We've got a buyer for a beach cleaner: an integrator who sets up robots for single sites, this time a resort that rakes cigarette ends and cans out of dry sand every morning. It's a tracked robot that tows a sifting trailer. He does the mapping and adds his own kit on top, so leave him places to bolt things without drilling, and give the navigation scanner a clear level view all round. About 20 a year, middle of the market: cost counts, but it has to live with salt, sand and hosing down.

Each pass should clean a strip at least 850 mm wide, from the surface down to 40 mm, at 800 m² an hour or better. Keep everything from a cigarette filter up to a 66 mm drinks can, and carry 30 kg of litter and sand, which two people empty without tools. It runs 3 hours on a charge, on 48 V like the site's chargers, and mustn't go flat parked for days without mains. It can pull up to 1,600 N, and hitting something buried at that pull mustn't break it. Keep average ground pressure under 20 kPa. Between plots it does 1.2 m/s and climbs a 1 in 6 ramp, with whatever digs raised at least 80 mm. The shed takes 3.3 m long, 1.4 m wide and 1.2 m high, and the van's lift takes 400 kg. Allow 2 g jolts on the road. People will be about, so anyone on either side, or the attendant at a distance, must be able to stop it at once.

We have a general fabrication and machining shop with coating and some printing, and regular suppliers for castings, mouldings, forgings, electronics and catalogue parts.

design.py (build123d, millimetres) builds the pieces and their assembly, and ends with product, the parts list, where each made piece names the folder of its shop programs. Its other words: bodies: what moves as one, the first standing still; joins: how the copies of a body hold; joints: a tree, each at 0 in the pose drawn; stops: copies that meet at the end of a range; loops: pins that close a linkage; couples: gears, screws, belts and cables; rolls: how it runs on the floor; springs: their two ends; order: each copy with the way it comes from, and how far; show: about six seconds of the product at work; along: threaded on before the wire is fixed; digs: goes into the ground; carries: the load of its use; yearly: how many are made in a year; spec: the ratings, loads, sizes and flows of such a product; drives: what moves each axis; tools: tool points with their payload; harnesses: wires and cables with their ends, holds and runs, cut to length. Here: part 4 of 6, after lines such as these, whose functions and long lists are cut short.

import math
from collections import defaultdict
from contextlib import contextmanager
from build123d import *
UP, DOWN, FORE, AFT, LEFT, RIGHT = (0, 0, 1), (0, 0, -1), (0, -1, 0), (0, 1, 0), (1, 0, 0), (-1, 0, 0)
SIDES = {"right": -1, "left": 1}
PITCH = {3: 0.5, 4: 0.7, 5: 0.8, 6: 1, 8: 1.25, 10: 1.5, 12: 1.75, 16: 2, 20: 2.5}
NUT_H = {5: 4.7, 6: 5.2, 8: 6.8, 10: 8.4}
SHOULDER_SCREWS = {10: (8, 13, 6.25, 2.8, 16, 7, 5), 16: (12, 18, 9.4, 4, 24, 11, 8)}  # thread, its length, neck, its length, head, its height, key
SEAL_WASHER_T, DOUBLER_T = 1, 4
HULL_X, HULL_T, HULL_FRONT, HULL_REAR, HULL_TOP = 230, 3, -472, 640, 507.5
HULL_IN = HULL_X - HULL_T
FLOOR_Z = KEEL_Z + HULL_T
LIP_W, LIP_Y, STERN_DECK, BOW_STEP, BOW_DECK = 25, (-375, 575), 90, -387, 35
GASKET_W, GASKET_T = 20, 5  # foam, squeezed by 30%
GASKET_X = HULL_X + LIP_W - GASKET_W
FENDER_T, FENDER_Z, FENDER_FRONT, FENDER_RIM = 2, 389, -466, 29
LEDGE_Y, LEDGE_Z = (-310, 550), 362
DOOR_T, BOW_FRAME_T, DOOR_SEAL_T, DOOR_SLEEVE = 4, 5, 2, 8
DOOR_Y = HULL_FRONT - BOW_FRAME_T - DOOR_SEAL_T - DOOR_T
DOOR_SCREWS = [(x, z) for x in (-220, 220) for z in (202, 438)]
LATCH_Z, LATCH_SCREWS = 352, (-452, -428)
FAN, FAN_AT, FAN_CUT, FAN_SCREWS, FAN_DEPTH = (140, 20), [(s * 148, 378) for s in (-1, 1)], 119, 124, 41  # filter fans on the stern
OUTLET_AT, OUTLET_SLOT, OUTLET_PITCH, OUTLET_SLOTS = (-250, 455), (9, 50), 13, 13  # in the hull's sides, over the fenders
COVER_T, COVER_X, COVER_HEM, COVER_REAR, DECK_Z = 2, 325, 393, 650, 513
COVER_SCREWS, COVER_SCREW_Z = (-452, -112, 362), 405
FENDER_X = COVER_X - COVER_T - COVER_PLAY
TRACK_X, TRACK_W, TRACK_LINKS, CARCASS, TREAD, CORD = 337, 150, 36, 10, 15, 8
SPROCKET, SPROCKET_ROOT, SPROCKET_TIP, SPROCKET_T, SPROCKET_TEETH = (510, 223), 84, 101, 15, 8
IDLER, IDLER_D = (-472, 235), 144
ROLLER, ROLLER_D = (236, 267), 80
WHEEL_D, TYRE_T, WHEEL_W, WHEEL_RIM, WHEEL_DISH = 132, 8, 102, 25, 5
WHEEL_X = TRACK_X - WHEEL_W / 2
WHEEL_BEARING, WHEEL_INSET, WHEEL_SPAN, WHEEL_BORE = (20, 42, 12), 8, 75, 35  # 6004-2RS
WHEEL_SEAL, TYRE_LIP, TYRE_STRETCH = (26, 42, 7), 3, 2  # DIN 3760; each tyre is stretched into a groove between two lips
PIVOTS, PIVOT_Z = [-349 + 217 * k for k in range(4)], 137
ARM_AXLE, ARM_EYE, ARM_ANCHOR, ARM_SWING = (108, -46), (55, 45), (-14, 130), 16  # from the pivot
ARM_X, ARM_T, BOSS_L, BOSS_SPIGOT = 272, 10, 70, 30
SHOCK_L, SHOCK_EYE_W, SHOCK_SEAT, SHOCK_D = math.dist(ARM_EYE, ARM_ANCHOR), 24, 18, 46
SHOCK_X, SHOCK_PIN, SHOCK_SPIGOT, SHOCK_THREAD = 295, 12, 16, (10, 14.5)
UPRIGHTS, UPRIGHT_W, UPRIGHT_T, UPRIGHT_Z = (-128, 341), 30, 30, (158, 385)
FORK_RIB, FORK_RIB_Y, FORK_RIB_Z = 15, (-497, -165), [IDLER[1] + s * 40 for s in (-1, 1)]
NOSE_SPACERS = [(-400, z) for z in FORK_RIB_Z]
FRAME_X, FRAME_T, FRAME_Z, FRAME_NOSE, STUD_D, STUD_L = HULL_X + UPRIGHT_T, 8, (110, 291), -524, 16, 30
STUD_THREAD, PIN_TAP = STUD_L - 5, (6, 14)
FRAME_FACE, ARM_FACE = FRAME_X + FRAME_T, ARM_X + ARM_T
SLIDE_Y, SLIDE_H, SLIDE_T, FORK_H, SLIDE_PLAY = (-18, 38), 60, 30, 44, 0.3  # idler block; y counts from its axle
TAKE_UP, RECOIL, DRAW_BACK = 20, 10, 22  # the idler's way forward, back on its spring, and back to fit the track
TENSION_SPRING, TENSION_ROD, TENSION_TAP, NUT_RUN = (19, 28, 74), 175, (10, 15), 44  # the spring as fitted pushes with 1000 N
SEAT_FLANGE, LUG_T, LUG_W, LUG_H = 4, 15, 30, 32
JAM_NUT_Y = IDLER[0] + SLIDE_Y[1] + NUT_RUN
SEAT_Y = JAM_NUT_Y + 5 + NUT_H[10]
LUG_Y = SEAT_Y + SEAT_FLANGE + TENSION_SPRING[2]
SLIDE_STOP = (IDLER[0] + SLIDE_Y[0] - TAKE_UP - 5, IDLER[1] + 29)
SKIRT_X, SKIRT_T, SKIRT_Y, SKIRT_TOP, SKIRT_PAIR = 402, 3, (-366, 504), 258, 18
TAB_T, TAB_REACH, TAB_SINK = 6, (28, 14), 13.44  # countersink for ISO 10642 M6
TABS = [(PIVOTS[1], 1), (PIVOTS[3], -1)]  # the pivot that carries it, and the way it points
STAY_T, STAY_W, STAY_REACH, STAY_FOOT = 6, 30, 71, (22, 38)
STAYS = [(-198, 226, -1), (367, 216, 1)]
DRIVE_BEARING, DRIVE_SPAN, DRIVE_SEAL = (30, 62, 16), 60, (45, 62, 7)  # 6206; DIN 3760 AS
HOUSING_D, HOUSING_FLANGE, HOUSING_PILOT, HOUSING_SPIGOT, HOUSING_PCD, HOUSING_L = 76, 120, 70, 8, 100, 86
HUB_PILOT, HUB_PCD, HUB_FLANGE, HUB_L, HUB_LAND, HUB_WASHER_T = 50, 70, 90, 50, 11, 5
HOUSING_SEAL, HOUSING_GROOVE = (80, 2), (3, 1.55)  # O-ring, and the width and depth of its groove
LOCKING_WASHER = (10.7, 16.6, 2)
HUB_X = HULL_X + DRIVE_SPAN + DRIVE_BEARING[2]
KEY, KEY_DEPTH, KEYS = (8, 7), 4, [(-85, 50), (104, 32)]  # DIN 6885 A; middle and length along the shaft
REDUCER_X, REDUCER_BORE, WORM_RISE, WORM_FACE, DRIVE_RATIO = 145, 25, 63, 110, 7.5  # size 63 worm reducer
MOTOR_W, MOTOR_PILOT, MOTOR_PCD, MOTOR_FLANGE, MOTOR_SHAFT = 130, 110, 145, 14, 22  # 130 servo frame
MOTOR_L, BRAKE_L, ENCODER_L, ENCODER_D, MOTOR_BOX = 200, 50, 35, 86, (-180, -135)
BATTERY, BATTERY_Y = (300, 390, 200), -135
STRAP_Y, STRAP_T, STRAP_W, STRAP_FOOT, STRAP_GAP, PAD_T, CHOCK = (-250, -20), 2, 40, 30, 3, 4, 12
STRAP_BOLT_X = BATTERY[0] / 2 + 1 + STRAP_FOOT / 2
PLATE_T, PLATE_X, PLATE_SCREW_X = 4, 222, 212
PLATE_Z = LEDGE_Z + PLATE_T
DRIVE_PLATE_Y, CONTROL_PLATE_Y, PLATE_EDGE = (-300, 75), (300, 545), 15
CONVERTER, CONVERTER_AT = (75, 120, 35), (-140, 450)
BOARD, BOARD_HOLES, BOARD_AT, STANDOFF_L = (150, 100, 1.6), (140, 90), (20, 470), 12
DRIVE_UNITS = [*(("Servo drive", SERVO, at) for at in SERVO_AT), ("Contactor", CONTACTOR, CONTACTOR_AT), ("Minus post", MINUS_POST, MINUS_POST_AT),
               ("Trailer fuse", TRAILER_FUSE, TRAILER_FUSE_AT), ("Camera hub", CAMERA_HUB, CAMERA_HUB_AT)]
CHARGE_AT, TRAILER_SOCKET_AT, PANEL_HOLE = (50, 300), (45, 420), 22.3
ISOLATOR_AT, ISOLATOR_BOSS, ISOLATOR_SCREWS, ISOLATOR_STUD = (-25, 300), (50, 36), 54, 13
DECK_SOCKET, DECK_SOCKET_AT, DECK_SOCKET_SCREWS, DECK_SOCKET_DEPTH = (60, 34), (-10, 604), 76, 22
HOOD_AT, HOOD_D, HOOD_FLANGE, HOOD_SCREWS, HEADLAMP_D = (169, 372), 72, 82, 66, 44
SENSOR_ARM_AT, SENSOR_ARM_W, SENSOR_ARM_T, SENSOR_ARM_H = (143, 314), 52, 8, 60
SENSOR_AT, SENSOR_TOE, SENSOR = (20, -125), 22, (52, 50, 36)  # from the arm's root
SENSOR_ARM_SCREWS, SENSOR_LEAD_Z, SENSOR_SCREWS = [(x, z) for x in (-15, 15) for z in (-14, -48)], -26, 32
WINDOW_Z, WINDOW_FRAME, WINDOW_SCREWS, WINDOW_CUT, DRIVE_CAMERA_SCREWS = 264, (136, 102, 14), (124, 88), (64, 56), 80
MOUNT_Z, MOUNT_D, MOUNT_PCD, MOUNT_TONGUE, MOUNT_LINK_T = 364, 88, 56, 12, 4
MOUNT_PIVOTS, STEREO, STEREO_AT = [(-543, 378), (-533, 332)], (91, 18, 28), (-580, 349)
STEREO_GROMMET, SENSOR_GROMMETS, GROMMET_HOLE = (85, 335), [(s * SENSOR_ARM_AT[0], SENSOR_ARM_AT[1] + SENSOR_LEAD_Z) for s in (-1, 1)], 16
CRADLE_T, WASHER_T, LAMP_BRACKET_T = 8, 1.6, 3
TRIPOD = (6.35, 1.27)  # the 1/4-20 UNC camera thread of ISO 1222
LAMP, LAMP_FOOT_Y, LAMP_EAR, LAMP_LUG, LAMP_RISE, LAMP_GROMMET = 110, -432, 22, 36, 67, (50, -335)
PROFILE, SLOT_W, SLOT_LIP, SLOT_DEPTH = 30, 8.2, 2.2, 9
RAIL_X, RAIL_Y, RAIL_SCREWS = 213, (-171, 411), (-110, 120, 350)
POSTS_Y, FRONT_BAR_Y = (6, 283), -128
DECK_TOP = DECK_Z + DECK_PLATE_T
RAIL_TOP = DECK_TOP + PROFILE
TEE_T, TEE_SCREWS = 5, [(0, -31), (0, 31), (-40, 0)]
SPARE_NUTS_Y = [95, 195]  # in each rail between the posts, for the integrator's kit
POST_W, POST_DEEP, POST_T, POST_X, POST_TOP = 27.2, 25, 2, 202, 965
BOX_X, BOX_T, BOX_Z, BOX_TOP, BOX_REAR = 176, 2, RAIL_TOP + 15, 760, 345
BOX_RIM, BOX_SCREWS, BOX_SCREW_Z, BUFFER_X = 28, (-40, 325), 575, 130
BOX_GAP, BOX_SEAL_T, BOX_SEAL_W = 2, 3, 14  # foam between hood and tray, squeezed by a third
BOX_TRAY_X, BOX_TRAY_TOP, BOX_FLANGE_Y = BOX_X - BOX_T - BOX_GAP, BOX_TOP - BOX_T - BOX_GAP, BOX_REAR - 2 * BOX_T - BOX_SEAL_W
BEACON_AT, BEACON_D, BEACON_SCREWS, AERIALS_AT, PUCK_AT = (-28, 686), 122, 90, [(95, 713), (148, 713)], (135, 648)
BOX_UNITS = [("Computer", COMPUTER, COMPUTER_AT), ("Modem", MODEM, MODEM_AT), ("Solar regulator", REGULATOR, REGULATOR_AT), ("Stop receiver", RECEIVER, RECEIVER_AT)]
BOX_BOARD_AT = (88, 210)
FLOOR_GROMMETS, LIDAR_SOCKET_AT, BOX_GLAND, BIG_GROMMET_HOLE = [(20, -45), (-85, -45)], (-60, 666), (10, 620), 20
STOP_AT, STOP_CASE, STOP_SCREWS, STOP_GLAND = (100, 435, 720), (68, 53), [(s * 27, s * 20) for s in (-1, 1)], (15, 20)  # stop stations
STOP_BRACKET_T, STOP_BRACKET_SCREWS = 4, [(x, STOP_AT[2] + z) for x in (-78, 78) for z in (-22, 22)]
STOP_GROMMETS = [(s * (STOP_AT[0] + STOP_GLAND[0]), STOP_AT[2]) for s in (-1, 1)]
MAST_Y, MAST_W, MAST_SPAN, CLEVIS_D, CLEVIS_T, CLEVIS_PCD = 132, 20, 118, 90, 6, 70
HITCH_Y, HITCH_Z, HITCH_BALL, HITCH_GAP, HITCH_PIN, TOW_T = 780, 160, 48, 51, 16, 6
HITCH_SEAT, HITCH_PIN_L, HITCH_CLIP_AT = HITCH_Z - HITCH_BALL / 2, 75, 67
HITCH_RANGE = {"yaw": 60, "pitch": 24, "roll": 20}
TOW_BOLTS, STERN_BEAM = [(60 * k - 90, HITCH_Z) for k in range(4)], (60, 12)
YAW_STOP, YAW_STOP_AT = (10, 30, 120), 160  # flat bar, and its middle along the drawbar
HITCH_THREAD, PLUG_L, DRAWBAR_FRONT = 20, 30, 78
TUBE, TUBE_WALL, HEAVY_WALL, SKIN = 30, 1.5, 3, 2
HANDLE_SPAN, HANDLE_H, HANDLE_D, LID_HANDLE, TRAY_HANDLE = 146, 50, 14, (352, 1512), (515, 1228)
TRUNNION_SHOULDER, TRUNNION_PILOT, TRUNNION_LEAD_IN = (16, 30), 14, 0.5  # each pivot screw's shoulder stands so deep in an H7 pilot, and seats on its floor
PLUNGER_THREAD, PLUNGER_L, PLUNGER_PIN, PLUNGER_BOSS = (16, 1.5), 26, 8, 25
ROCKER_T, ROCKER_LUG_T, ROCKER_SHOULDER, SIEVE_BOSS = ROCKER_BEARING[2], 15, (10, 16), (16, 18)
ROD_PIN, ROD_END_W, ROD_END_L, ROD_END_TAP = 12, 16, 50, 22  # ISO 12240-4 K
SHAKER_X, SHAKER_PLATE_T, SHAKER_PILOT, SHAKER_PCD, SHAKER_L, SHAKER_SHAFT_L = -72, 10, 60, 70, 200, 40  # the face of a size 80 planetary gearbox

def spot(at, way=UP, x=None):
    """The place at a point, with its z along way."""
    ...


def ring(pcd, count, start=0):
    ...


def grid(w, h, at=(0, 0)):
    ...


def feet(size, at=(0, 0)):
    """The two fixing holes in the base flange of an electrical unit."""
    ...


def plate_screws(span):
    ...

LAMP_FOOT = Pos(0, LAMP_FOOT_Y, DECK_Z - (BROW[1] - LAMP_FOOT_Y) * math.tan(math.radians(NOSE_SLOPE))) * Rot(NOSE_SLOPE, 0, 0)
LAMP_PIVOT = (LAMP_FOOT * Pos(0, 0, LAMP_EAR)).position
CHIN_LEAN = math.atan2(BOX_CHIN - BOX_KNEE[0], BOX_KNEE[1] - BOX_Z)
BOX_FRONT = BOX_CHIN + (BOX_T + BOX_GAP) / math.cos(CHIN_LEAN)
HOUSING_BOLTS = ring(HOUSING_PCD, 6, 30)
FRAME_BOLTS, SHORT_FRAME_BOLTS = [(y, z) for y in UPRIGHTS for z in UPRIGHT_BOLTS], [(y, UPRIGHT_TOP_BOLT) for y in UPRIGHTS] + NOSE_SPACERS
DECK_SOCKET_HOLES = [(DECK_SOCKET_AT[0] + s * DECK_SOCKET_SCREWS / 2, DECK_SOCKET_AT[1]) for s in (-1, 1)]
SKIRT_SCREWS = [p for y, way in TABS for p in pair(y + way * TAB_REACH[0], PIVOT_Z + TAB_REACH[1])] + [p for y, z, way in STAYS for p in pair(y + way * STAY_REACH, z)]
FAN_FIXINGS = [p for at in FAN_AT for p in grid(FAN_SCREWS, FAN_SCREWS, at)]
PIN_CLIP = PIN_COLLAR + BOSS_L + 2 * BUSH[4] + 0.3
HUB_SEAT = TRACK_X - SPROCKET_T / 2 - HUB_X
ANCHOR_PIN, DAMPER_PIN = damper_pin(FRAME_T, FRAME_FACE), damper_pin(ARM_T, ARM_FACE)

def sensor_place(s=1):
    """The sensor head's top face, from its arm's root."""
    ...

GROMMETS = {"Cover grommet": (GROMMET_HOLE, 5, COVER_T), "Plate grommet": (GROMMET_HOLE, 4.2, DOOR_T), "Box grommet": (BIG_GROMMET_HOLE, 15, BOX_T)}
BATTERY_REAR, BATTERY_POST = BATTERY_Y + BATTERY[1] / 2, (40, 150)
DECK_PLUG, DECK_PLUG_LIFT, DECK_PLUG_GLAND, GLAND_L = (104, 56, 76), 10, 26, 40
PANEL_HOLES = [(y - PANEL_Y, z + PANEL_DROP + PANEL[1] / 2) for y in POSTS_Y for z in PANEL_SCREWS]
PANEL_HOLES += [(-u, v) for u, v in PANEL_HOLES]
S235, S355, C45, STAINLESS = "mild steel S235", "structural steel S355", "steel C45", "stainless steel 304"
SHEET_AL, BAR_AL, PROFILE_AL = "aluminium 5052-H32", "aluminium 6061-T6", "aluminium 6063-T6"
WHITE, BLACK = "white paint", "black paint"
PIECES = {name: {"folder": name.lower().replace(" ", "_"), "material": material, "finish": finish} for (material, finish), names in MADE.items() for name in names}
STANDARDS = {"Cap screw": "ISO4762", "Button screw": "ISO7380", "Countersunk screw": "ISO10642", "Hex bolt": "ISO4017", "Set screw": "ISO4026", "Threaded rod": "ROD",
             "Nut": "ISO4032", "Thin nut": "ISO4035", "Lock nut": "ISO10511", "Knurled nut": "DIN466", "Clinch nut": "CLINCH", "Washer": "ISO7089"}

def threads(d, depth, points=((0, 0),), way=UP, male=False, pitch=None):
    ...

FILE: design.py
def bought(what, *parts):
    """A unit as sold, and its parts: (name, material, finish, grams, further entries)."""
    for name, material, finish, grams, *more in parts:
        PIECES[name] = {"bought": what, "material": material, "finish": finish, "grams": grams, **(more[0] if more else {})}


def tapped(*args, **words):
    return {"threads": threads(*args, **words)}


for name in ("Pivot pin", "Roller axle"):
    PIECES[name].update(tapped(STUD_D, STUD_THREAD, [(0, 0, -STUD_L)], male=True))
for name, profile in (("Anchor pin", ANCHOR_PIN), ("Damper pin", DAMPER_PIN)):
    PIECES[name].update(tapped(*SHOCK_THREAD, [(0, *profile[-1])], DOWN, True))
SPRINGY, BARREL = {"flexible": True}, tapped(22, 20, way=DOWN, male=True, pitch=1.5)
PIECES.update({"Standoff": {"bought": f"STANDOFF M3x{STANDOFF_L}"}, "Cap seal": {"bought": "ORING 39x1.5"}, "Housing seal": {"bought": "ORING 80x2"}})
for d, length, grams in ((10, 10, 20), (*ROCKER_SHOULDER, 24), (*TRUNNION_SHOULDER, 94)):
    thread, reach, _, undercut, *_ = SHOULDER_SCREWS[d]
    bought(f"shoulder screw {d} x {length}, M{thread}, ISO 7379, A2",
           (f"Shoulder screw {d}x{length}", STAINLESS, "stainless steel", grams, tapped(thread, reach - undercut, [(0, 0, -undercut)], DOWN, True)))
bought("socket cap screw 1/4-20 UNC x 5/8, A2", ("Camera screw", STAINLESS, "stainless steel", 6, tapped(TRIPOD[0], 15.9, way=DOWN, male=True, pitch=TRIPOD[1])))
for d, sizes in ((6, "6.7 x 11 x 1"), (8, "8.7 x 14 x 1")):
    bought(f"bonded seal M{d}, {sizes}, nitrile", (f"Bonded seal M{d}", STAINLESS, "stainless steel", d / 12))
bought("wedge lock washer pair M10, 10.7 x 16.6 x 2, A4", ("Locking washer", "stainless steel 316", "stainless steel", 1.6))
bought("spacer sleeve 5.3 x 8 x 2, A2", ("Gasket sleeve", STAINLESS, "stainless steel", 0.4))
bought("friction lining washer 6.4 x 20 x 1.6", ("Friction washer", "bakelite", "black plastic", 0.8))
bought("air filter mat G3, 180 x 66 x 10", ("Filter mat", "foam", "black rubber", 4))
for name, length in (("Vent rivet", 8), ("Rivet", 10), ("Lid rivet", 12)):
    bought(f"sealed blind rivet ISO 16585 4 x {length}, A2", (name, STAINLESS, "stainless steel", 1.5, {"set": True}))
bought("sealed blind rivet ISO 16585 4 x 10, A2, set in a 3 mm wall", ("Roof rivet", STAINLESS, "stainless steel", 1.5, {"set": True}))
bought("blind rivet nut M4, reduced head, closed end, sheet 0.5-3, A2", ("Rivet nut", STAINLESS, "stainless steel", 1.8, {"set": True, **tapped(4, 12, way=DOWN)}))
for name, (hole, bore, sheet) in GROMMETS.items():
    bought(f"split rubber grommet {hole} x {bore}, {sheet} mm panel", (name, "rubber", "black rubber", 1.5, SPRINGY))
bought("sealed ball bearing 6206-2RS, 30 x 62 x 16", ("Drive bearing inner", "bearing steel", "steel", 65), ("Drive bearing outer", "bearing steel", "steel", 135))
bought("sealed ball bearing 6004-2RS, 20 x 42 x 12", ("Wheel bearing inner", "bearing steel", "steel", 25), ("Wheel bearing outer", "bearing steel", "steel", 44))
bought("sealed stainless ball bearing 6000-2RS C3, 10 x 26 x 8", ("Rocker bearing inner", "stainless steel 440C", "stainless steel", 6),
       ("Rocker bearing outer", "stainless steel 440C", "stainless steel", 13))
bought("rotary shaft seal 45 x 62 x 7, type AS, nbr", ("Shaft seal", "rubber", "black rubber", 19))
bought("rotary shaft seal 26 x 42 x 7, cassette type with its own stainless race, nbr", ("Wheel seal", "rubber", "black rubber", 14))
bought("ground shim ring 10 x 14 x 2, A2", ("Rocker shim", STAINLESS, "stainless steel", 1.2))
bought("stack of four disc springs 18 x 6.2 x 0.8, stainless, 4.6 free, 1400 N at 3.6", ("Disc spring stack", "stainless spring steel 301", "blackened steel", 5.6))
bought("compression spring 4.5 x 28 x 110, 28 N/mm, ground ends, 61 solid", ("Tension spring", "spring steel", BLACK, 125))
bought("stainless index plunger M16x1.5, pin 8, travel 8, with rest position",
       ("Plunger body", STAINLESS, "stainless steel", 35, tapped(PLUNGER_THREAD[0], PLUNGER_L, way=DOWN, male=True, pitch=PLUNGER_THREAD[1])),
       ("Plunger pin", "stainless steel pin with a pa6 knob", "black plastic", 35))
bought("shaft circlip DIN 471 20 x 1.2, groove 19 x 1.3", ("Circlip", "stainless spring steel 301", "stainless steel", 1.3, SPRINGY))
bought("parallel key DIN6885 A 8 x 7 x 50, steel C45", ("Reducer key", C45, "bright steel", 21))
bought("parallel key DIN6885 A 8 x 7 x 32, steel C45", ("Hub key", C45, "bright steel", 13))
bought("flanged plain bush 20 x 23 x 16.5, flange 30, plastic, with a felt wiper seal in its flange", ("Arm bush", "filled pa6 with solid lubricant", "dark grey plastic", 3))
bought("flanged plain bush 16 x 18 x 12, flange 24, plastic", ("Drawbar bush", "filled pa6 with solid lubricant", "dark grey plastic", 1.3))
bought("T-slot nut for 30 mm profile, slot 8, M6, steel", ("Slot nut", "mild steel", "zinc steel", 8, tapped(6, 6.2, [(0, 0, -5)])))
bought("rubber buffer mount 25 x 15 M6, stud and tapped hole", ("Rubber mount", "steel plates bonded to NR", "black rubber", 22, {"threads": threads(6, 8, way=DOWN, male=True) + threads(6, 7, [(0, 0, 15)], DOWN)}))
bought("spacer sleeve 12.2 x 18 x 2, A2", ("Rod spacer", STAINLESS, "stainless steel", 2.2))
bought("self-adhesive nylon washer 6.4 x 18 x 1", ("Cover spacer", "PA6", "white plastic", 0.3))
bought("clevis pin ISO 2341 B 16 x 75, A2", ("Hitch pin", STAINLESS, "stainless steel", 133))
bought("R-clip DIN 11024, spring wire 3.5", ("Hitch clip", "stainless spring steel 301", "stainless steel", 11, SPRINGY))
bought("self-adhesive cable tie mount 19 x 19", ("Tie mount", "PA6", "black plastic", 1))
bought("endless rubber track 150 x 72 x 36, steel cords", ("Track", "rubber", "#26272a rubber", 11000))
bought("coil-over shock absorber 110 mm, 20 mm stroke, 80 N/mm, 450 N preload, rubber end stops", ("Damper body", BAR_AL, BLACK, 150),
       ("Damper rod", C45, "steel", 130), ("Damper spring", "spring steel", BLACK, 140))
bought("worm gear reducer size 63, 7.5:1, hollow shaft 25, output flange",
       ("Reducer case", "aluminium A380", "grey paint", 3400, tapped(8, 16, [(u, -WORM_FACE, WORM_RISE + v) for u, v in ring(MOTOR_PCD, 4, 45)], AFT)),
       ("Reducer flange", "aluminium A380", "grey paint", 500, tapped(8, 18, HOUSING_BOLTS, DOWN)),
       ("Worm wheel", "phosphor bronze", "bronze", 2000), ("Worm", "case-hardening steel 16MnCr5", "steel", 850))
bought("brushless servo motor 48 V 1800 W, 1050 rpm, 16.4 N m, with 20 N m spring brake and 2500 line encoder", ("Motor stator", "steel and aluminium", BLACK, 8200),
       ("Motor rotor", "steel", "steel", 4200), ("Motor brake", "steel", "dark grey paint", 1900), ("Motor encoder", "PA6", "black plastic", 200))
bought("electric linear actuator 48 V 120 W, 10 kN, 3 mm/s, stroke 35, 237 between 12 mm pins, self-locking, with end switches and CAN, IP69K",
       ("Lift case", "steel and aluminium", BLACK, 3700), ("Lift rod", STAINLESS, "stainless steel", 500))
bought("brushless planetary gear motor 80 mm, 48 V 400 W, 7:1, 428 rpm, 8.4 N m, shaft 20 for 2000 N radial load, with built-in CAN drive that limits it to 18 A, IP65",
       ("Shaker motor", "steel and zinc", BLACK, 3600, tapped(6, 14, ring(SHAKER_PCD, 4, 45), DOWN)),
       ("Shaker shaft", C45, "steel", 175))
bought("rod end with a sealed self-aligning roller bearing, sizes of ISO 12240-4 K, M12 female, bore 12, dynamic rating 10 kN",
       ("Rod end", "zinc steel", "zinc steel", 85, tapped(ROD_PIN, ROD_END_TAP, [(0, ROD_END_L)], FORE)), ("Rod end ball", "bearing steel", "chrome", 25))
bought("rod end M20, male, with misalignment spacers to bore 16, tilts 24 degrees", ("Hitch eye", "zinc steel", "zinc steel", 270, tapped(HITCH_THREAD, 47, [(0, DRAWBAR_FRONT)], FORE, True)),
       ("Hitch ball", "bearing steel", "chrome", 140))
bought("ribbed pneumatic wheel 2.50-4 on ball bearings, bore 20, 75 kg", ("Trailer rim", S235, "zinc steel", 780), ("Trailer bearings", "bearing steel", "steel", 242), ("Trailer tyre", "rubber", "black rubber", 650))
bought("bow handle 146 mm, M5", ("Handle", "PA6-GF30", "black plastic", 48, tapped(5, 14, [(s * HANDLE_SPAN / 2, 0) for s in (-1, 1)])))
bought("torque hinge 68 x 52, 4 N m", ("Fixed leaf", "zinc", BLACK, 65), ("Lid leaf", "zinc", BLACK, 45))
bought("toggle latch 75 x 26, hook bail, black, 750 N", ("Latch base", STAINLESS, BLACK, 22), ("Latch lever", STAINLESS, BLACK, 36))
bought("LiFePO4 battery pack 48 V 60 Ah with BMS protection, thermistors, CAN and a fused 15 A auxiliary port",
       ("Battery", "cased lithium cells", "blue paint", 29000, tapped(8, 16, [(-BATTERY_POST[0], BATTERY[1] / 2, BATTERY_POST[1] - 45)], FORE)))
bought("battery terminal fuse 58 V 90 A", ("Main fuse", "copper", "red plastic", 90))
bought("fuse holder with blade fuse 58 V 15 A", ("Trailer fuse", "PA6", "black plastic", 35))
bought("filter fan 24 V 8 W, 100 m3/h, with G3 mat, IP55", ("Filter fan", "ABS", "grey plastic", 340))
bought("radio emergency stop set: hand transmitter, and receiver 24 V 2 W whose safety relay opens on a stop or a lost link", ("Stop receiver", "ABS", "yellow plastic", 130))
bought("servo drive 48 V 50 A, 100 A peak, CAN, with pre-charge and brake output", ("Servo drive", "aluminium", BLACK, 1000))
bought("contactor 48 V 150 A, coil 24 V", ("Contactor", "PBT-GF30 V0", "grey plastic", 430))
bought("insulated terminal post M6, 150 A", ("Minus post", "PBT-GF30 V0", "black plastic", 70))
bought("USB 3 camera hub with Ethernet link, 4 ports, 24 V", ("Camera hub", "aluminium", "grey paint", 280))
bought("DC converter 48 V to 24 V 15 A with 10 A input fuse", ("Converter", "aluminium", "aluminium", 520))
bought("fanless vision computer 24 V 40 W with network switch and CAN", ("Computer", "aluminium", BLACK, 1100))
bought("LTE modem with RTK satellite receiver and inertial unit, 24 V 6 W", ("Modem", "aluminium", "grey paint", 290))
bought("boost solar charge regulator 18 V to 48 V, 60 W", ("Solar regulator", "aluminium", "blue paint", 250))
bought("panel nut M22 x 1.5", ("Panel nut", "PA6", "grey plastic", 4, tapped(22, 6, pitch=1.5)))
bought("emergency stop station 68 x 68, 40 mm head, twist release, 2 NC in series, with cable gland, IP67",
       ("Stop switch", "ABS", "yellow plastic", 135, tapped(4, 8, STOP_SCREWS)), ("Stop button", "PA6", "red plastic", 14))
bought("rotary battery isolator switch 48 V 150 A with a second pole of 20 A", ("Isolator", "PA6", "black plastic", 190), ("Isolator knob", "PA6", "red plastic", 20))
bought("charge socket 2 pole 58 V 20 A with cap, IP67", ("Charge socket", "PA6", "black plastic", 35, BARREL))
bought("M12 power panel socket, 4 poles, 63 V 16 A, IP67", ("Trailer socket", "PA6", "black plastic", 25, BARREL))
bought("M12 panel socket, 8 poles, with RJ45 lead, IP67", ("Lidar socket", "PA6", "black plastic", 22, BARREL))
bought("heavy-duty bulkhead socket, 8 poles and RJ45", ("Deck socket", "aluminium A380", "grey paint", 130, tapped(5, 12, [(0, 0, 20)], DOWN)))
bought("heavy-duty hood plug, 8 poles and RJ45, side conduit gland", ("Deck plug", "aluminium A380", "#5d6b7c paint", 260))
bought("conduit gland M25 x 1.5", ("Box gland", "PA6", "grey plastic", 22, tapped(25, 11, way=DOWN, male=True, pitch=1.5)))
bought("gland nut M25 x 1.5", ("Gland nut", "PA6", "grey plastic", 4, tapped(25, 6, pitch=1.5)))
bought("round LED lamp 24 V 5 W, 44 mm, IP67", ("Headlamp", "PC", "white plastic", 70))
bought("downward inspection camera, USB, IP67", ("Sensor head", "aluminium", "#8d9ba3 paint", 150, tapped(3, 8, [(s * SENSOR_SCREWS / 2, 0) for s in (-1, 1)], DOWN)),
       ("Sensor lens", "PC", "black plastic", 45))
bought("wide-angle driving camera, USB, IP67", ("Driving camera", "aluminium", BLACK, 190, tapped(4, 8, [(s * DRIVE_CAMERA_SCREWS / 2, 0) for s in (-1, 1)], DOWN)))
bought("stereo depth camera, USB-C", ("Stereo camera", "aluminium", BLACK, 61, tapped(TRIPOD[0], 8, pitch=TRIPOD[1])))
bought("work lamp 24 V 48 W, 16 LEDs, 110 square, IP67", ("Work lamp", "aluminium A380", BLACK, 380), ("Work lamp optic", "PC", "#dcebf7 plastic", 60))
bought("amber LED beacon 24 V 6 W", ("Beacon base", "ABS", "black plastic", 190, tapped(5, 10, [(s * BEACON_SCREWS / 2, 0) for s in (-1, 1)])), ("Beacon lens", "PC", "#ff5a14 plastic", 90))
bought("wide-band whip aerial 700 to 2700 MHz with M5 stud and lead", ("Aerial", "ABS", "black plastic", 30, tapped(5, 10, way=DOWN, male=True)))
bought("GNSS patch aerial with M5 stud and lead", ("Satellite aerial", "ABS", "black plastic", 45, tapped(5, 10, way=DOWN, male=True)))
bought("360 degree lidar 106 x 106, 24 V 10 W, Ethernet", ("Lidar base", "aluminium", BLACK, 250, tapped(5, 12, ring(CLEVIS_PCD, 4, 45))), ("Lidar collar", "ABS", "#17b5b0 plastic", 60),
       ("Lidar housing", "ABS", "#22252b plastic", 330), ("Lidar window", "acrylic", "#7d1222 plastic", 140), ("Lidar cap", "ABS", "black plastic", 30),
       ("Lidar plug", "PA6", "black plastic", 25))
bought("framed solar panel 18 V 20 W, 535 x 287 x 25, black", ("Panel frame", "aluminium", BLACK, 600, tapped(4, 6, PANEL_HOLES)),
       ("Panel laminate", "glass", "#15151b plastic", 1250), ("Panel busbar", "copper", "aluminium", 2))


# ---------------------------------------------------------------- places, bodies and the order of assembly

# Screws in tapped holes and clinch nuts get thread locker, and the fittings on the hull are bedded in sealant; no join lists these

PLACES, BODIES = defaultdict(list), defaultdict(list, hull=[])
JOINS, JOINTS, STOPS, LOOPS, COUPLES, SPRINGS, DRIVES, ROLLING, ORDER = ([] for _ in range(9))
bench = {"steps": ORDER, "body": "hull", "frame": Location()}


@contextmanager
def working(**changes):
    """Within it, pieces go on another body, or are placed in another frame."""
    before = dict(bench)
    bench.update(changes)
    yield
    bench.update(before)


def point(p):
    return tuple((bench["frame"] * Pos(*p)).position)


def heading(way):
    return tuple(Vector(point(way)) - bench["frame"].position)


def step(copies, way=None, travel=40, path=None, **words):
    if path:
        words["path"] = [heading(move) for move in path]
    elif way is not None and bench["steps"]:
        words.update({"from": heading(way), "travel": travel})
    bench["steps"].append({"put": copies, **words})


@contextmanager
def group(name, way=None, travel=40, path=None, **changes):
    """What is put within it is built aside, and then comes in as one."""
    steps = []
    with working(steps=steps, **changes):
        yield
    ORDER.append({"group": name, "steps": steps})
    step([f"@{name}"], way, travel, path)


def copy_of(piece, place, body=None):
    PLACES[piece].append(bench["frame"] * place)
    name = f"{piece}-{len(PLACES[piece])}"
    BODIES[body or bench["body"]].append(name)
    return name


def join(copies, others, how):
    JOINS.extend([a, b, how] for a in ([copies] if isinstance(copies, str) else copies) for b in ([others] if isinstance(others, str) else others))


def put(piece, places, way=None, travel=40, path=None, body=None, **joins):
    """One step. Further words name joins: weld="Belly-1"."""
    names = [copy_of(piece, place, body) for place in (places if isinstance(places, list) else [places])]
    step(names, way, travel, path)
    for how, others in joins.items():
        join(names, others, how)
    return names if isinstance(places, list) else names[0]


def put_unit(parts, way=None, travel=40, path=None):
    """The parts of one bought unit, as (piece, place) or (piece, place, body), in one step."""
    names = [copy_of(*part) for part in parts]
    step(names, way, travel, path)
    return names


def fasten(piece, points, out, travel=None, path=None, x=None, **joins):
    """Screws, nuts or rivets that bear on points, with their heads toward out."""
    kind, _, size = piece.rpartition(" M")
    if kind in STANDARDS:
        PIECES[piece] = {"bought": f"{STANDARDS[kind]} M{size}", "finish": "blackened steel" if kind == "Knurled nut" else "stainless steel"}
    travel = travel or int(size.partition("x")[2] or 14) + 4
    return put(piece, [spot(p, out, x) for p in points], out, travel, path, **joins)


def bolt(screw, points, out, grip, nut="Lock nut", path=None):
    """Through bolts, with their nuts grip away from the heads."""
    screws = fasten(screw, points, out)
    return screws, fasten(f"{nut} M{screw.rpartition(' M')[2].partition('x')[0]}", [Vector(p) - Vector(out) * grip for p in points], -Vector(out), path=path)


def joint(name, kind, on, at, axis, moves=None, **words):
    JOINTS.append({"name": name, "type": kind, "on": on, "moves": moves or name, "at": point(at), "axis": heading(axis), **words})


def stop(name, at, *copies):
    STOPS.append({"joint": name, "at": at, "between": copies})


def upright_plate(s, x, t, y=0, z=0):
    """A plate drawn in (y, z) that stands from x to x + t on side s."""
    return spot((x if s > 0 else -x - t, y, z), LEFT)


def weld_hull():
    """Each sheet gets its clinch nuts under the press, before it is welded in."""
    with group("hull weldment"):
        belly = put("Belly", Location())
        fasten("Clinch nut M4", [(x, HULL_REAR - HULL_T, z) for x, z in grid(ISOLATOR_SCREWS, ISOLATOR_SCREWS, ISOLATOR_AT) + FAN_FIXINGS], FORE, press=belly)
        fasten("Clinch nut M4", [(*at, HULL_TOP - HULL_T) for at in DECK_SOCKET_HOLES], DOWN, press=belly)
        beam = put("Stern beam", spot((0, HULL_REAR - HULL_T, HITCH_Z), FORE), FORE, weld=belly)
        put("Strap pad", [Pos(s * STRAP_BOLT_X, y, FLOOR_Z) for s in (-1, 1) for y in STRAP_Y], UP, weld=belly)
        put("Battery chock", [Pos(*at, FLOOR_Z) for at in grid(200, BATTERY[1] + CHOCK + 2, (0, BATTERY_Y))], UP, weld=belly)
        for side, s in SIDES.items():
            with group(f"{side} wall", (s, 0, 0)):
                wall = put(f"{side.title()} hull side", Location(), weld=[belly, beam])
                fasten("Clinch nut M4", [(s * HULL_IN, y, LATCH_Z) for y in LATCH_SCREWS], (-s, 0, 0), press=wall)
            with group(f"{side} fender", (s, 0, 0)):
                fender = put(f"{side.title()} fender", Location(), weld=wall)
                fasten("Clinch nut M6", [(s * (FENDER_X - FENDER_T), y, COVER_SCREW_Z) for y in COVER_SCREWS], (-s, 0, 0), press=fender)
            put("Ledge", Pos(s * PLATE_SCREW_X, 0, LEDGE_Z), UP, 200, weld=wall)
        walls = ["Left hull side-1", "Right hull side-1"]
        deck = put("Bow deck", Location(), UP, 80, weld=walls)
        put("Bow frame", spot((0, HULL_FRONT, 0), FORE), FORE, weld=[*walls, deck])


def fit_wheel(piece, name, s, at, axle, track):
    """A wheel with its two bearings and its seal goes on its axle, under a circlip and a cap."""
    out, carrier = (s, 0, 0), bench["body"]

    def along(x):
        return spot((s * (WHEEL_X + x), *at), out)

    with group(name, out, 110, body=name):
        rim = wheel = put(piece, along(0))
        for way, seat, tyre in ((-s, WHEEL_INSET, 0), (s, WHEEL_SPAN, WHEEL_W - WHEEL_RIM)):
            if piece == "Road wheel":
                rim = put("Road tyre", along(tyre + TYRE_LIP), (way, 0, 0), glue=wheel)
            _, outer = put_unit([("Wheel bearing inner", along(seat), carrier), ("Wheel bearing outer", along(seat))], (way, 0, 0))
            join(outer, wheel, "press")
        put("Wheel seal", along(0), (-s, 0, 0), press=wheel)
    put("Circlip", along(WHEEL_SPAN + WHEEL_BEARING[2]), out, snap=axle)
    with group(f"{name} cap", out, body=name):
        put("Hub cap", along(WHEEL_W - WHEEL_DISH), press=wheel)
        put("Cap seal", along(WHEEL_W - WHEEL_DISH - 3), (-s, 0, 0), 10)
    joint(name, "hinge", carrier, (s * TRACK_X, *at), LEFT)
    COUPLES.append({"follows": name, "drive": track["drive"], "between": [rim, track["sprocket"]], "belt": track["belt"]})

def fit_station(side, s, k, pin, track):
    """A swing arm with its road wheel and damper."""
    out, y, z = (s, 0, 0), PIVOTS[k], PIVOT_Z
    arm, damper, rod = (f"{side} {what} {k + 1}" for what in ("arm", "damper", "damper rod"))
    hub, eye, anchor = ((y + u, z + v) for u, v in (ARM_AXLE, ARM_EYE, ARM_ANCHOR))
    with working(body=arm):
        with group(arm, out, 140):
            plate = put("Swing arm", upright_plate(s, ARM_X, ARM_T, y, z))
            boss = put("Pivot boss", spot((s * ARM_X, y, z), out), out, weld=plate)
            axle = put("Wheel axle", spot((s * ARM_FACE, *hub), out), out, weld=plate)
            put("Damper pin", spot((s * ARM_FACE, *eye), out), out, weld=plate)
            for x, way in ((ARM_X, -s), (ARM_X + BOSS_L, s)):
                put("Arm bush", spot((s * x, y, z), (way, 0, 0)), (way, 0, 0), press=boss)
        put("Circlip", spot((s * (FRAME_FACE + PIN_CLIP), y, z), out), out, 70, body="hull", snap=pin)
        fit_wheel("Road wheel", f"{side} road wheel {k + 1}", s, hub, axle, track)
    low, high = (Vector(s * (SHOCK_X + SHOCK_EYE_W / 2), *p) for p in (eye, anchor))
    axis = (high - low).normalized()
    place = spot(low, axis, LEFT)
    body, piston, spring = put_unit([("Damper body", place, damper), ("Damper rod", place, rod), ("Damper spring", place * Pos(0, 0, SHOCK_SEAT), damper)], out, 140)
    for at, carrier in ((anchor, "hull"), (eye, arm)):
        with working(body=carrier):
            fasten("Washer M10", [(s * (SHOCK_X + SHOCK_EYE_W), *at)], out)
            fasten("Lock nut M10", [(s * (SHOCK_X + SHOCK_EYE_W + 2), *at)], out)
    joint(arm, "hinge", "hull", (s * (ARM_X + BOSS_L / 2), y, z), LEFT, range=[0, ARM_SWING])
    joint(damper, "hinge", "hull", high, LEFT)
    joint(rod, "slide", damper, low, axis)
    LOOPS.append({"between": [rod, arm], "at": tuple(low), "axis": LEFT})
    SPRINGS.append({"copy": spring, "from": [rod, tuple(low + axis * SHOCK_SEAT)], "to": [damper, tuple(high - axis * SHOCK_SEAT)]})
    for end in (0, ARM_SWING):
        stop(arm, end, body, piston)


def fit_idler(side, s, lug, track):
    """A spring pushes the idler forward, so the track stays taut as the road wheels rise; two nuts set its force."""
    out, slide, screw = (s, 0, 0), f"{side} idler slide", f"{side} tension screw"

    def on_rod(y):
        return s * (FRAME_X + FRAME_T / 2), y, IDLER[1]

    with group(slide, FORE, 260, body=slide):
        carriage = put("Idler block", spot((s * ARM_FACE, *IDLER), out))
        axle = put("Wheel axle", spot((s * ARM_FACE, *IDLER), out), out, weld=carriage)
        fasten(f"Threaded rod M10x{TENSION_ROD}", [on_rod(IDLER[0] + SLIDE_Y[1] - TENSION_TAP[1] + TENSION_ROD)], AFT, 20)
        with working(body=screw):
            jam, = fasten("Thin nut M10", [on_rod(JAM_NUT_Y)], AFT, 130)
            fasten("Nut M10", [on_rod(SEAT_Y - NUT_H[10])], AFT, 130)
            seat = put("Spring seat", spot(on_rod(SEAT_Y), AFT), AFT, 130)
            spring = put("Tension spring", spot(on_rod(SEAT_Y + SEAT_FLANGE), AFT), AFT, 130)
    keeper, = fasten("Cap screw M6x8", [(s * FRAME_FACE, *SLIDE_STOP)], out)
    with working(body=slide):
        fit_wheel("Idler", f"{side} idler", s, IDLER, axle, track)
    turns = [mm * 360 / PITCH[10] for mm in (-NUT_RUN, TAKE_UP + RECOIL)]
    joint(slide, "slide", "hull", on_rod(IDLER[0]), AFT, range=[-TAKE_UP, RECOIL])
    joint(screw, "screw", slide, on_rod(SEAT_Y), AFT, pitch=PITCH[10], range=turns, after={slide: -TAKE_UP})
    SPRINGS.append({"copy": spring, "from": [screw, on_rod(SEAT_Y + SEAT_FLANGE)], "to": ["hull", on_rod(LUG_Y)]})
    stop(slide, -TAKE_UP, carriage, keeper)
    stop(slide, RECOIL, seat, lug)
    stop(screw, turns[0], jam, carriage)
    stop(screw, turns[1], seat, lug)


def fit_track_unit(side, s, number):
    out, inward, drive, rotor = (s, 0, 0), (-s, 0, 0), f"{side} sprocket", f"{side} rotor"
    track = {"drive": drive, "sprocket": f"Sprocket-{number}", "belt": f"Track-{number}"}

    def from_inside(screw, places):
        for piece, x in (("Bonded seal M8", HULL_IN), (screw, HULL_IN - SEAL_WASHER_T)):
            fasten(piece, [(s * x, *at) for at in places], inward, path=[(-s * 90, 0, 0), (0, 80, 0), (0, 0, 400)])

    def on_axis(x, way=out):
        return spot((s * x, *SPROCKET), way)

    def keyed(k, d):
        return spot((s * (HULL_X + KEYS[k][0]), SPROCKET[0] + d / 2 - KEY_DEPTH, SPROCKET[1]), AFT)

    with group(f"{side} bearing cartridge", out, 150):
        housing, races = put("Drive housing", on_axis(HULL_X)), []
        for x, way in ((0, inward), (DRIVE_SPAN, out)):
            inner, outer = put_unit([("Drive bearing inner", on_axis(HULL_X + x), drive), ("Drive bearing outer", on_axis(HULL_X + x))], way)
            join(outer, housing, "press")
            races.append(inner)
            if not x:
                put("Bearing spacer", on_axis(HULL_X + DRIVE_BEARING[2]), out, 60, body=drive)
        put("Housing seal", on_axis(HULL_X + HOUSING_GROOVE[1] / 2), inward)
        put("Shaft seal", on_axis(HULL_X + HOUSING_L - 1.5, inward), out, press=housing)
        with working(body=drive):
            shaft = put("Drive shaft", on_axis(HULL_X), inward, 120, press=races)
            put("Reducer key", keyed(0, REDUCER_BORE), AFT, 10, press=shaft)
            put("Hub key", keyed(1, DRIVE_BEARING[0]), AFT, 10, press=shaft)
    put("Upright", [spot((s * HULL_X, y, 0), out, (0, s, 0)) for y in UPRIGHTS], out)
    from_inside("Hex bolt M8x16", SHORT_FRAME_BOLTS[:2])
    with group(f"{side} running gear", out, 200):
        with group(f"{side} track frame"):
            frame = put("Track frame", upright_plate(s, FRAME_X, FRAME_T))
            put("Anchor pin", [spot((s * FRAME_FACE, y + ARM_ANCHOR[0], PIVOT_Z + ARM_ANCHOR[1]), out) for y in PIVOTS], out, weld=frame)
            lug = put("Tension lug", Pos(s * (FRAME_X + FRAME_T / 2), LUG_Y + LUG_T / 2, IDLER[1]), out, weld=frame)
            for y, z in NOSE_SPACERS:
                rib = put("Fork rib", Pos(s * (FRAME_X - FORK_RIB / 2), 0, z), inward, weld=frame)
                put("Nose spacer", spot((s * HULL_X, y, z), out), inward, weld=rib)
        fit_idler(side, s, lug, track)
        seats = [(y, PIVOT_Z) for y in PIVOTS]
        pins = put("Pivot pin", [spot((s * FRAME_FACE, *p), out) for p in seats], out)
        axle = put("Roller axle", spot((s * FRAME_FACE, *ROLLER), out), out)
        fasten("Lock nut M16", [(s * FRAME_X, *p) for p in (*seats, ROLLER)], inward)
        for k, pin in enumerate(pins):
            fit_station(side, s, k, pin, track)
        fit_wheel("Carrier roller", f"{side} carrier roller", s, ROLLER, axle, track)
        put("Skirt stay", [spot((s * FRAME_FACE, y, z), (0, 0, s * way), out) for y, z, way in STAYS], UP, 120)
        fasten("Button screw M6x16", [(s * FRAME_X, y + way * u, z) for y, z, way in STAYS for u in STAY_FOOT], inward)
    from_inside("Hex bolt M8x45", FRAME_BOLTS)
    from_inside("Hex bolt M8x16", NOSE_SPACERS)

    face = Vector(s * REDUCER_X, SPROCKET[0] - WORM_FACE, SPROCKET[1] + WORM_RISE)
    motor = spot(face, AFT, RIGHT)
    with group(f"{side} gear motor", path=[(-s * 128, 0, 0), (0, -60, 0), (0, 0, 420)]):
        _, _, wheel, worm = put_unit([("Reducer case", Pos(s * REDUCER_X, *SPROCKET)), ("Reducer flange", on_axis(HULL_IN)), ("Worm wheel", on_axis(REDUCER_X), drive), ("Worm", motor, rotor)])
        stator, spindle, _, _ = put_unit([("Motor stator", motor), ("Motor rotor", motor, rotor), ("Motor brake", spot(face - (0, MOTOR_L, 0), FORE)),
                                          ("Motor encoder", spot(face - (0, MOTOR_L + BRAKE_L, 0), FORE))], FORE, 70)
        fasten("Cap screw M8x25", [face + (u, -MOTOR_FLANGE, v) for u, v in ring(MOTOR_PCD, 4, 45)], FORE)
    fasten("Cap screw M8x55", [(s * FRAME_FACE, SPROCKET[0] + u, SPROCKET[1] + v) for u, v in HOUSING_BOLTS], out, 200)  # the reducer's flange is bedded in sealant
    with working(body=drive):
        put("Sprocket hub", on_axis(HUB_X), out, 55)
        put("Sprocket", on_axis(HUB_X + HUB_SEAT), path=[(s * 27, 0, 0), (0, 250, 100)])
        fasten("Cap screw M8x25", [(s * (TRACK_X + SPROCKET_T / 2), SPROCKET[0] + u, SPROCKET[1] + v) for u, v in ring(HUB_PCD, 6)], out, 100)
        put("Hub washer", on_axis(HUB_X + HUB_L), out, 20)
        put("Locking washer", on_axis(HUB_X + HUB_L + HUB_WASHER_T), out, 20)
        fasten("Hex bolt M10x25", [on_axis(HUB_X + HUB_L + HUB_WASHER_T + LOCKING_WASHER[2]).position], out)
    step([copy_of("Track", Pos(s * TRACK_X, 0, 0))], in_place="wound")
    put("Skirt tab", [spot((s * (SKIRT_X - TAB_T), y, PIVOT_Z), out, (0, s, 0)) for y, _ in TABS], out)
    fasten("Countersunk screw M6x16", [(s * SKIRT_X, y, PIVOT_Z) for y, _ in TABS], out)
    put("Skirt", upright_plate(s, SKIRT_X, SKIRT_T), out)
    fasten("Button screw M6x10", [(s * (SKIRT_X + SKIRT_T), *p) for p in SKIRT_SCREWS], out)
    joint(drive, "hinge", "hull", (s * TRACK_X, *SPROCKET), LEFT)
    joint(rotor, "hinge", "hull", face, AFT)
    COUPLES.append({"follows": rotor, "drive": drive, "ratio": DRIVE_RATIO, "between": [worm, wheel], "unit": True})
    DRIVES.append({"joint": drive, "by": [stator, spindle], "rated": 105, "peak": 200, "speed": 840, "brake": True})


def mount_units(units, z, screw):
    for piece, size, at in units:
        put(piece, Pos(*at, z), UP, 100)
    fasten(screw, [(*p, z + 3) for _, size, at in units for p in feet(size, at)], UP)


def mount_board(at, z, carrier):
    """On four clinch standoffs in a sheet whose underside is at z."""
    corners = grid(*BOARD_HOLES, at)
    put("Standoff", [Pos(*p, z) for p in corners], DOWN, press=carrier)
    put("Controller board", Pos(*at, z + STANDOFF_L), UP)
    fasten("Cap screw M3x8", [(*p, z + STANDOFF_L + BOARD[2]) for p in corners], UP)


def fit_hull_electrics():
    with group("tow bracket", AFT):
        plate = put("Tow plate", spot((0, HULL_REAR + TOW_T, HITCH_Z), FORE))
        cheeks = put("Tow cheek", [Pos(0, HITCH_Y, HITCH_SEAT + z) for z in (-TOW_T, HITCH_GAP)], AFT, weld=plate)
        put("Yaw stop", [Pos(0, HITCH_Y, HITCH_Z) * Rot(0, 0, -s * HITCH_RANGE["yaw"]) * Pos(s * (TUBE + YAW_STOP[0]) / 2, YAW_STOP_AT) for s in (-1, 1)], AFT, weld=cheeks)
    fasten("Hex bolt M10x20", [(x, HULL_REAR + TOW_T, z) for x, z in TOW_BOLTS], AFT)

    def on_stern(at):
        return spot((at[0], HULL_REAR, at[1]), AFT)

    put("Filter fan", [spot((x, HULL_REAR, z), AFT, RIGHT) for x, z in FAN_AT], AFT, 60)  # their air passes the motors and the battery, and leaves over the fenders
    fasten("Button screw M4x12", [(x, HULL_REAR + 6, z) for x, z in FAN_FIXINGS], AFT, 30)
    for side, s in SIDES.items():
        put("Filter mat", spot((s * HULL_X, *OUTLET_AT), (s, 0, 0)), (s, 0, 0), glue=f"{side.title()} hull side-1")
    put_unit([("Isolator", on_stern(ISOLATOR_AT)), ("Isolator knob", on_stern(ISOLATOR_AT), "isolator")], AFT, 60)
    fasten("Button screw M4x12", [(x, HULL_REAR + 6, z) for x, z in grid(ISOLATOR_SCREWS, ISOLATOR_SCREWS, ISOLATOR_AT)], AFT)
    joint("isolator", "hinge", "hull", on_stern(ISOLATOR_AT).position, AFT, range=[0, 90], holds_by=["Isolator-1", "Isolator knob-1"])
    put("Charge socket", on_stern(CHARGE_AT), AFT)
    put("Trailer socket", on_stern(TRAILER_SOCKET_AT), AFT)
    put("Panel nut", [spot((x, HULL_REAR - HULL_T, z), FORE) for x, z in (CHARGE_AT, TRAILER_SOCKET_AT)], path=[(0, -120, 0), (0, 0, 250)])
    put("Deck socket", Pos(*DECK_SOCKET_AT, HULL_TOP), UP)
    fasten("Button screw M4x10", [(*at, HULL_TOP + 4) for at in DECK_SOCKET_HOLES], UP)

    pole = Vector(-BATTERY_POST[0], BATTERY_REAR, FLOOR_Z + BATTERY_POST[1] - 45)
    with group("battery", UP, 420):
        put("Battery", Pos(0, BATTERY_Y, FLOOR_Z))
        put("Main fuse", Pos(pole), AFT)
        fasten("Hex bolt M8x16", [pole + (0, 4, 0)], AFT)
    put("Battery pad", [Pos(s * (BATTERY[0] / 2 - 34), y, FLOOR_Z + BATTERY[2]) for s in (-1, 1) for y in STRAP_Y], UP, 220, glue="Battery-1")
    put("Battery strap", [Pos(0, y, FLOOR_Z + CHOCK) for y in STRAP_Y], UP, 420)
    fasten("Cap screw M8x12", [(s * STRAP_BOLT_X, y, FLOOR_Z + CHOCK + STRAP_T) for s in (-1, 1) for y in STRAP_Y], UP)
    with group("drive plate", UP, 200):
        put("Drive plate", Pos(0, 0, LEDGE_Z))
        mount_units(DRIVE_UNITS, PLATE_Z, "Cap screw M4x8")
    fasten("Button screw M5x10", [(*p, PLATE_Z) for p in plate_screws(DRIVE_PLATE_Y)], UP)


def fit_control_plate():
    with group("control plate", UP, 200):
        mount_board(BOARD_AT, LEDGE_Z, put("Control plate", Pos(0, 0, LEDGE_Z)))
        mount_units([("Converter", CONVERTER, CONVERTER_AT)], PLATE_Z, "Cap screw M4x8")
    fasten("Button screw M5x10", [(*p, PLATE_Z) for p in plate_screws(CONTROL_PLATE_Y)], UP)


def fit_front_plate():
    def on_plate(x, z, proud=0):
        return x, DOOR_Y - proud, z

    put("Bow gasket", spot((0, HULL_FRONT - BOW_FRAME_T, 0), FORE), FORE, glue="Bow frame-1")
    put("Gasket sleeve", [spot((x, HULL_FRONT - BOW_FRAME_T, z), FORE) for x, z in DOOR_SCREWS], FORE)
    with group("front plate", FORE, 80):
        plate = put("Front plate", spot(on_plate(0, 0, -DOOR_T), FORE))
        put("Plate grommet", [spot(on_plate(*at), FORE) for at in (STEREO_GROMMET, *SENSOR_GROMMETS)], FORE, snap=plate)
        put("Driving camera", spot(on_plate(0, WINDOW_Z, -DOOR_T), FORE), AFT)
        fasten("Button screw M4x10", [on_plate(s * DRIVE_CAMERA_SCREWS / 2, WINDOW_Z) for s in (-1, 1)], FORE)
        put("Camera bezel", spot(on_plate(0, WINDOW_Z), FORE), FORE)
        hoods = [(s * HOOD_AT[0], HOOD_AT[1]) for s in SIDES.values()]
        put("Headlamp", [spot(on_plate(*at), FORE) for at in hoods], FORE, 50)
        put("Lamp hood", [spot(on_plate(*at), FORE) for at in hoods], FORE)
        fasten("Button screw M4x10", [on_plate(*p, 5) for p in grid(*WINDOW_SCREWS, (0, WINDOW_Z)) + [p for at in hoods for p in grid(HOOD_SCREWS, HOOD_SCREWS, at)]], FORE)
        for side, s in SIDES.items():
            with working(frame=Pos(on_plate(s * SENSOR_ARM_AT[0], SENSOR_ARM_AT[1]))):
                head = sensor_place(s)
                put(f"{side.title()} sensor arm", Location(), FORE)
                fasten("Cap screw M4x12", [(x, -SENSOR_ARM_T, z) for x, z in SENSOR_ARM_SCREWS], FORE)
                put_unit([("Sensor head", head), ("Sensor lens", head * spot((0, 0, -SENSOR[2]), DOWN))], DOWN)
                fasten("Button screw M3x14", [(head * Pos(k * SENSOR_SCREWS / 2, 0, SENSOR_ARM_T)).position for k in (-1, 1)], UP)
        put("Mount base", spot(on_plate(0, MOUNT_Z), FORE), FORE)
        fasten("Cap screw M4x12", [on_plate(u, MOUNT_Z + v, 8) for u, v in ring(MOUNT_PCD, 3, 90)], FORE)
        upper, lower = (Vector(0, *p) for p in MOUNT_PIVOTS)
        cheek = MOUNT_TONGUE / 2 + MOUNT_LINK_T
        with group("stereo camera", FORE, 80):
            put("Camera cradle", Pos(0, *STEREO_AT))
            put("Stereo camera", Pos(0, *STEREO_AT), UP)
            fasten("Washer M6", [(0, STEREO_AT[0], STEREO_AT[1] - CRADLE_T)], DOWN)
            fasten("Camera screw", [(0, STEREO_AT[0], STEREO_AT[1] - CRADLE_T - WASHER_T)], DOWN, 20)
            for x, way in ((-cheek, RIGHT), (MOUNT_TONGUE / 2, LEFT)):
                put("Mount link", spot(upper + (x, 0, 0), LEFT, tuple(lower - upper)), way)
            bolt("Cap screw M5x30", [lower + (cheek, 0, 0)], LEFT, 2 * cheek, "Knurled nut")
        bolt("Cap screw M5x30", [upper + (cheek, 0, 0)], LEFT, 2 * cheek, "Knurled nut")  # both pivots are aimed once and clamped, and have no joint
    fasten("Button screw M5x12", [on_plate(*p) for p in DOOR_SCREWS], FORE)
    for s in SIDES.values():
        place = spot((s * HULL_X, DOOR_Y, LATCH_Z), (s, 0, 0))
        put_unit([("Latch base", place), ("Latch lever", place)], (s, 0, 0))
        fasten("Button screw M4x8", [(s * (HULL_X + 2), y, LATCH_Z) for y in LATCH_SCREWS], (s, 0, 0))

def fit_cover():
    z, bars = DECK_TOP + PROFILE / 2, (FRONT_BAR_Y, *POSTS_Y)
    tees = [Pos(s * RAIL_X, y, RAIL_TOP) * Rot(0, 0, 90 - 90 * s) for y in bars for s in SIDES.values()]
    for side, s in SIDES.items():
        put("Deck gasket", Pos(s * (GASKET_X + GASKET_W / 2), sum(LIP_Y) / 2, HULL_TOP), UP, glue=f"{side.title()} hull side-1")
        put("Cover spacer", [spot((s * FENDER_X, y, COVER_SCREW_Z), (s, 0, 0)) for y in COVER_SCREWS], (s, 0, 0), glue=f"{side.title()} fender-1")
    for y, seat in ((LIP_Y[0] + GASKET_W / 2, "Bow deck-1"), (LIP_Y[1] - GASKET_W / 2, "Belly-1")):
        put("Cross gasket", spot((0, y, HULL_TOP), UP, AFT), UP, glue=seat)
    with group("cover", UP, 200):
        cover = put("Cover", Location())
        put("Cover grommet", Pos(*LAMP_GROMMET, DECK_Z), UP, snap=cover)
        put("Deck plate", Pos(0, 0, DECK_Z), UP, glue=cover)
        for side, s in SIDES.items():
            with group(f"{side} deck rail", UP):
                put("Deck rail", spot((s * RAIL_X, RAIL_Y[0], z), AFT, UP))
                seats = [y + v for y in bars for _, v in TEE_SCREWS[:2]] + SPARE_NUTS_Y
                put("Slot nut", [spot((s * RAIL_X, y, RAIL_TOP - SLOT_LIP), UP, AFT) for y in seats], FORE, 600)
                for piece, proud in (("Washer M6", 0), ("Button screw M6x10", WASHER_T)):
                    fasten(piece, [(s * RAIL_X, y, RAIL_TOP + proud) for y in SPARE_NUTS_Y], UP)
        for piece, z_under in (("Bonded seal M6", COVER_T), ("Cap screw M6x20", COVER_T + SEAL_WASHER_T)):
            fasten(piece, [(s * RAIL_X, y, DECK_Z - z_under) for s in (-1, 1) for y in RAIL_SCREWS], DOWN)
        for k, y in enumerate(bars):
            with group(f"cross bar {k + 1}", UP):
                put("Cross bar", spot((PROFILE / 2 - RAIL_X, y, z), LEFT, UP))
                xs = [RAIL_X + TEE_SCREWS[2][0]] + [BUFFER_X] * (y in POSTS_Y)
                put("Slot nut", [Pos(s * x, y, RAIL_TOP - SLOT_LIP) for s in (-1, 1) for x in xs], LEFT, 420)
        put("Tee plate", tees[:2], UP)
        for k, tee in enumerate(tees[2:]):
            with group(f"post {k + 1}", UP):
                foot = put("Tee plate", tee)
                put("Panel post", tee * Pos(POST_X - RAIL_X, 0, TEE_T), UP, weld=foot)
        fasten("Button screw M6x12", [(tee * Pos(*p, TEE_T)).position for tee in tees for p in TEE_SCREWS], UP)
        with working(frame=LAMP_FOOT):
            put("Lamp bracket", Location(), UP)
            put("Lamp doubler", Pos(0, 0, -COVER_T - DOUBLER_T), DOWN)
            bolt("Button screw M8x20", [(0, 0, LAMP_BRACKET_T)], UP, LAMP_BRACKET_T + COVER_T + DOUBLER_T)
        put_unit([("Work lamp", Pos(LAMP_PIVOT)), ("Work lamp optic", Pos(LAMP_PIVOT))], UP)
        bolt("Cap screw M6x50", [LAMP_PIVOT + (LAMP_LUG / 2 + LAMP_BRACKET_T, 0, 0)], LEFT, LAMP_LUG + 2 * LAMP_BRACKET_T)  # aimed once and clamped, no joint
        wire_work_lamp()
    for s in SIDES.values():
        fasten("Button screw M6x8", [(s * COVER_X, y, COVER_SCREW_Z) for y in COVER_SCREWS], (s, 0, 0))
    PIECES["Button screw M6x8"]["finish"] = "blackened steel"
    put("Deck plug", Pos(*DECK_SOCKET_AT, HULL_TOP + DECK_PLUG_LIFT), UP)
    fasten("Cap screw M5x40", [(*DECK_SOCKET_AT, HULL_TOP + DECK_PLUG_LIFT + 40)], UP)


def fit_stop_stations():
    x, y, z = STOP_AT
    put("Stop bracket", Pos(0, 0, z), AFT)
    fasten("Button screw M4x10", [(u, BOX_REAR + STOP_BRACKET_T, v) for u, v in STOP_BRACKET_SCREWS], AFT)
    for side, s in SIDES.items():
        name, back = f"{side} stop button", spot((s * x, y, z), (s, 0, 0))
        lid = back * Pos(0, 0, STOP_CASE[1])
        put_unit([("Stop switch", back), ("Stop button", lid, name)], (s, 0, 0))
        fasten("Button screw M4x10", [(back * Pos(*p, -STOP_BRACKET_T)).position for p in STOP_SCREWS], (-s, 0, 0))
        joint(name, "slide", "hull", lid.position, (-s, 0, 0), range=[0, 5])


def fit_box_tray():
    floor, seats = BOX_Z + BOX_T, [(s * BUFFER_X, y) for s in (-1, 1) for y in POSTS_Y]
    put("Rubber mount", [Pos(*p, RAIL_TOP) for p in seats], UP)
    with group("box tray", UP, 450):
        tray = put("Box tray", Location())
        fasten("Clinch nut M4", [(*p, BOX_Z) for _, size, at in BOX_UNITS for p in feet(size, at)], DOWN, press=tray)
        for s in SIDES.values():
            fasten("Clinch nut M4", [(s * (BOX_TRAY_X - BOX_T), y, BOX_SCREW_Z) for y in BOX_SCREWS], (-s, 0, 0), path=[(-s * 20, 0, 0), (0, -15, 0), (0, 0, 220)], press=tray)
        fasten("Clinch nut M4", [(x, BOX_REAR - BOX_T, z) for x, z in STOP_BRACKET_SCREWS], FORE, press=tray)
        for s in SIDES.values():
            put("Box side gasket", upright_plate(s, BOX_TRAY_X, BOX_SEAL_T), (s, 0, 0), glue=tray)
            put("Gasket sleeve", [spot((s * BOX_TRAY_X, y, BOX_SCREW_Z), (s, 0, 0)) for y in BOX_SCREWS], (s, 0, 0), glue=tray)
        put("Box cross gasket", Pos(0, BOX_FRONT, BOX_Z) * Rot(90 + math.degrees(CHIN_LEAN), 0, 0) * Pos(0, BOX_RIM - BOX_SEAL_W / 2), FORE, glue=tray)
        put("Box cross gasket", Pos(0, BOX_FLANGE_Y + BOX_SEAL_W / 2, BOX_TRAY_TOP), UP, glue=tray)
        put("Box grommet", [Pos(*p, floor) for p in FLOOR_GROMMETS], UP, snap=tray)
        put("Cover grommet", [spot((x, BOX_REAR, z), AFT) for x, z in STOP_GROMMETS], AFT, snap=tray)
        put("Lidar socket", spot((LIDAR_SOCKET_AT[0], BOX_REAR, LIDAR_SOCKET_AT[1]), AFT), AFT)
        put("Panel nut", spot((LIDAR_SOCKET_AT[0], BOX_REAR - BOX_T, LIDAR_SOCKET_AT[1]), FORE), FORE, 25)
        put("Box gland", spot((BOX_GLAND[0], BOX_REAR, BOX_GLAND[1]), AFT), AFT)
        put("Gland nut", spot((BOX_GLAND[0], BOX_REAR - BOX_T, BOX_GLAND[1]), FORE), FORE, 15)
        mount_board(BOX_BOARD_AT, BOX_Z, tray)
        mount_units(BOX_UNITS, floor, "Cap screw M4x8")
        fit_stop_stations()
    fasten("Cap screw M6x8", [(*p, floor) for p in seats], UP)
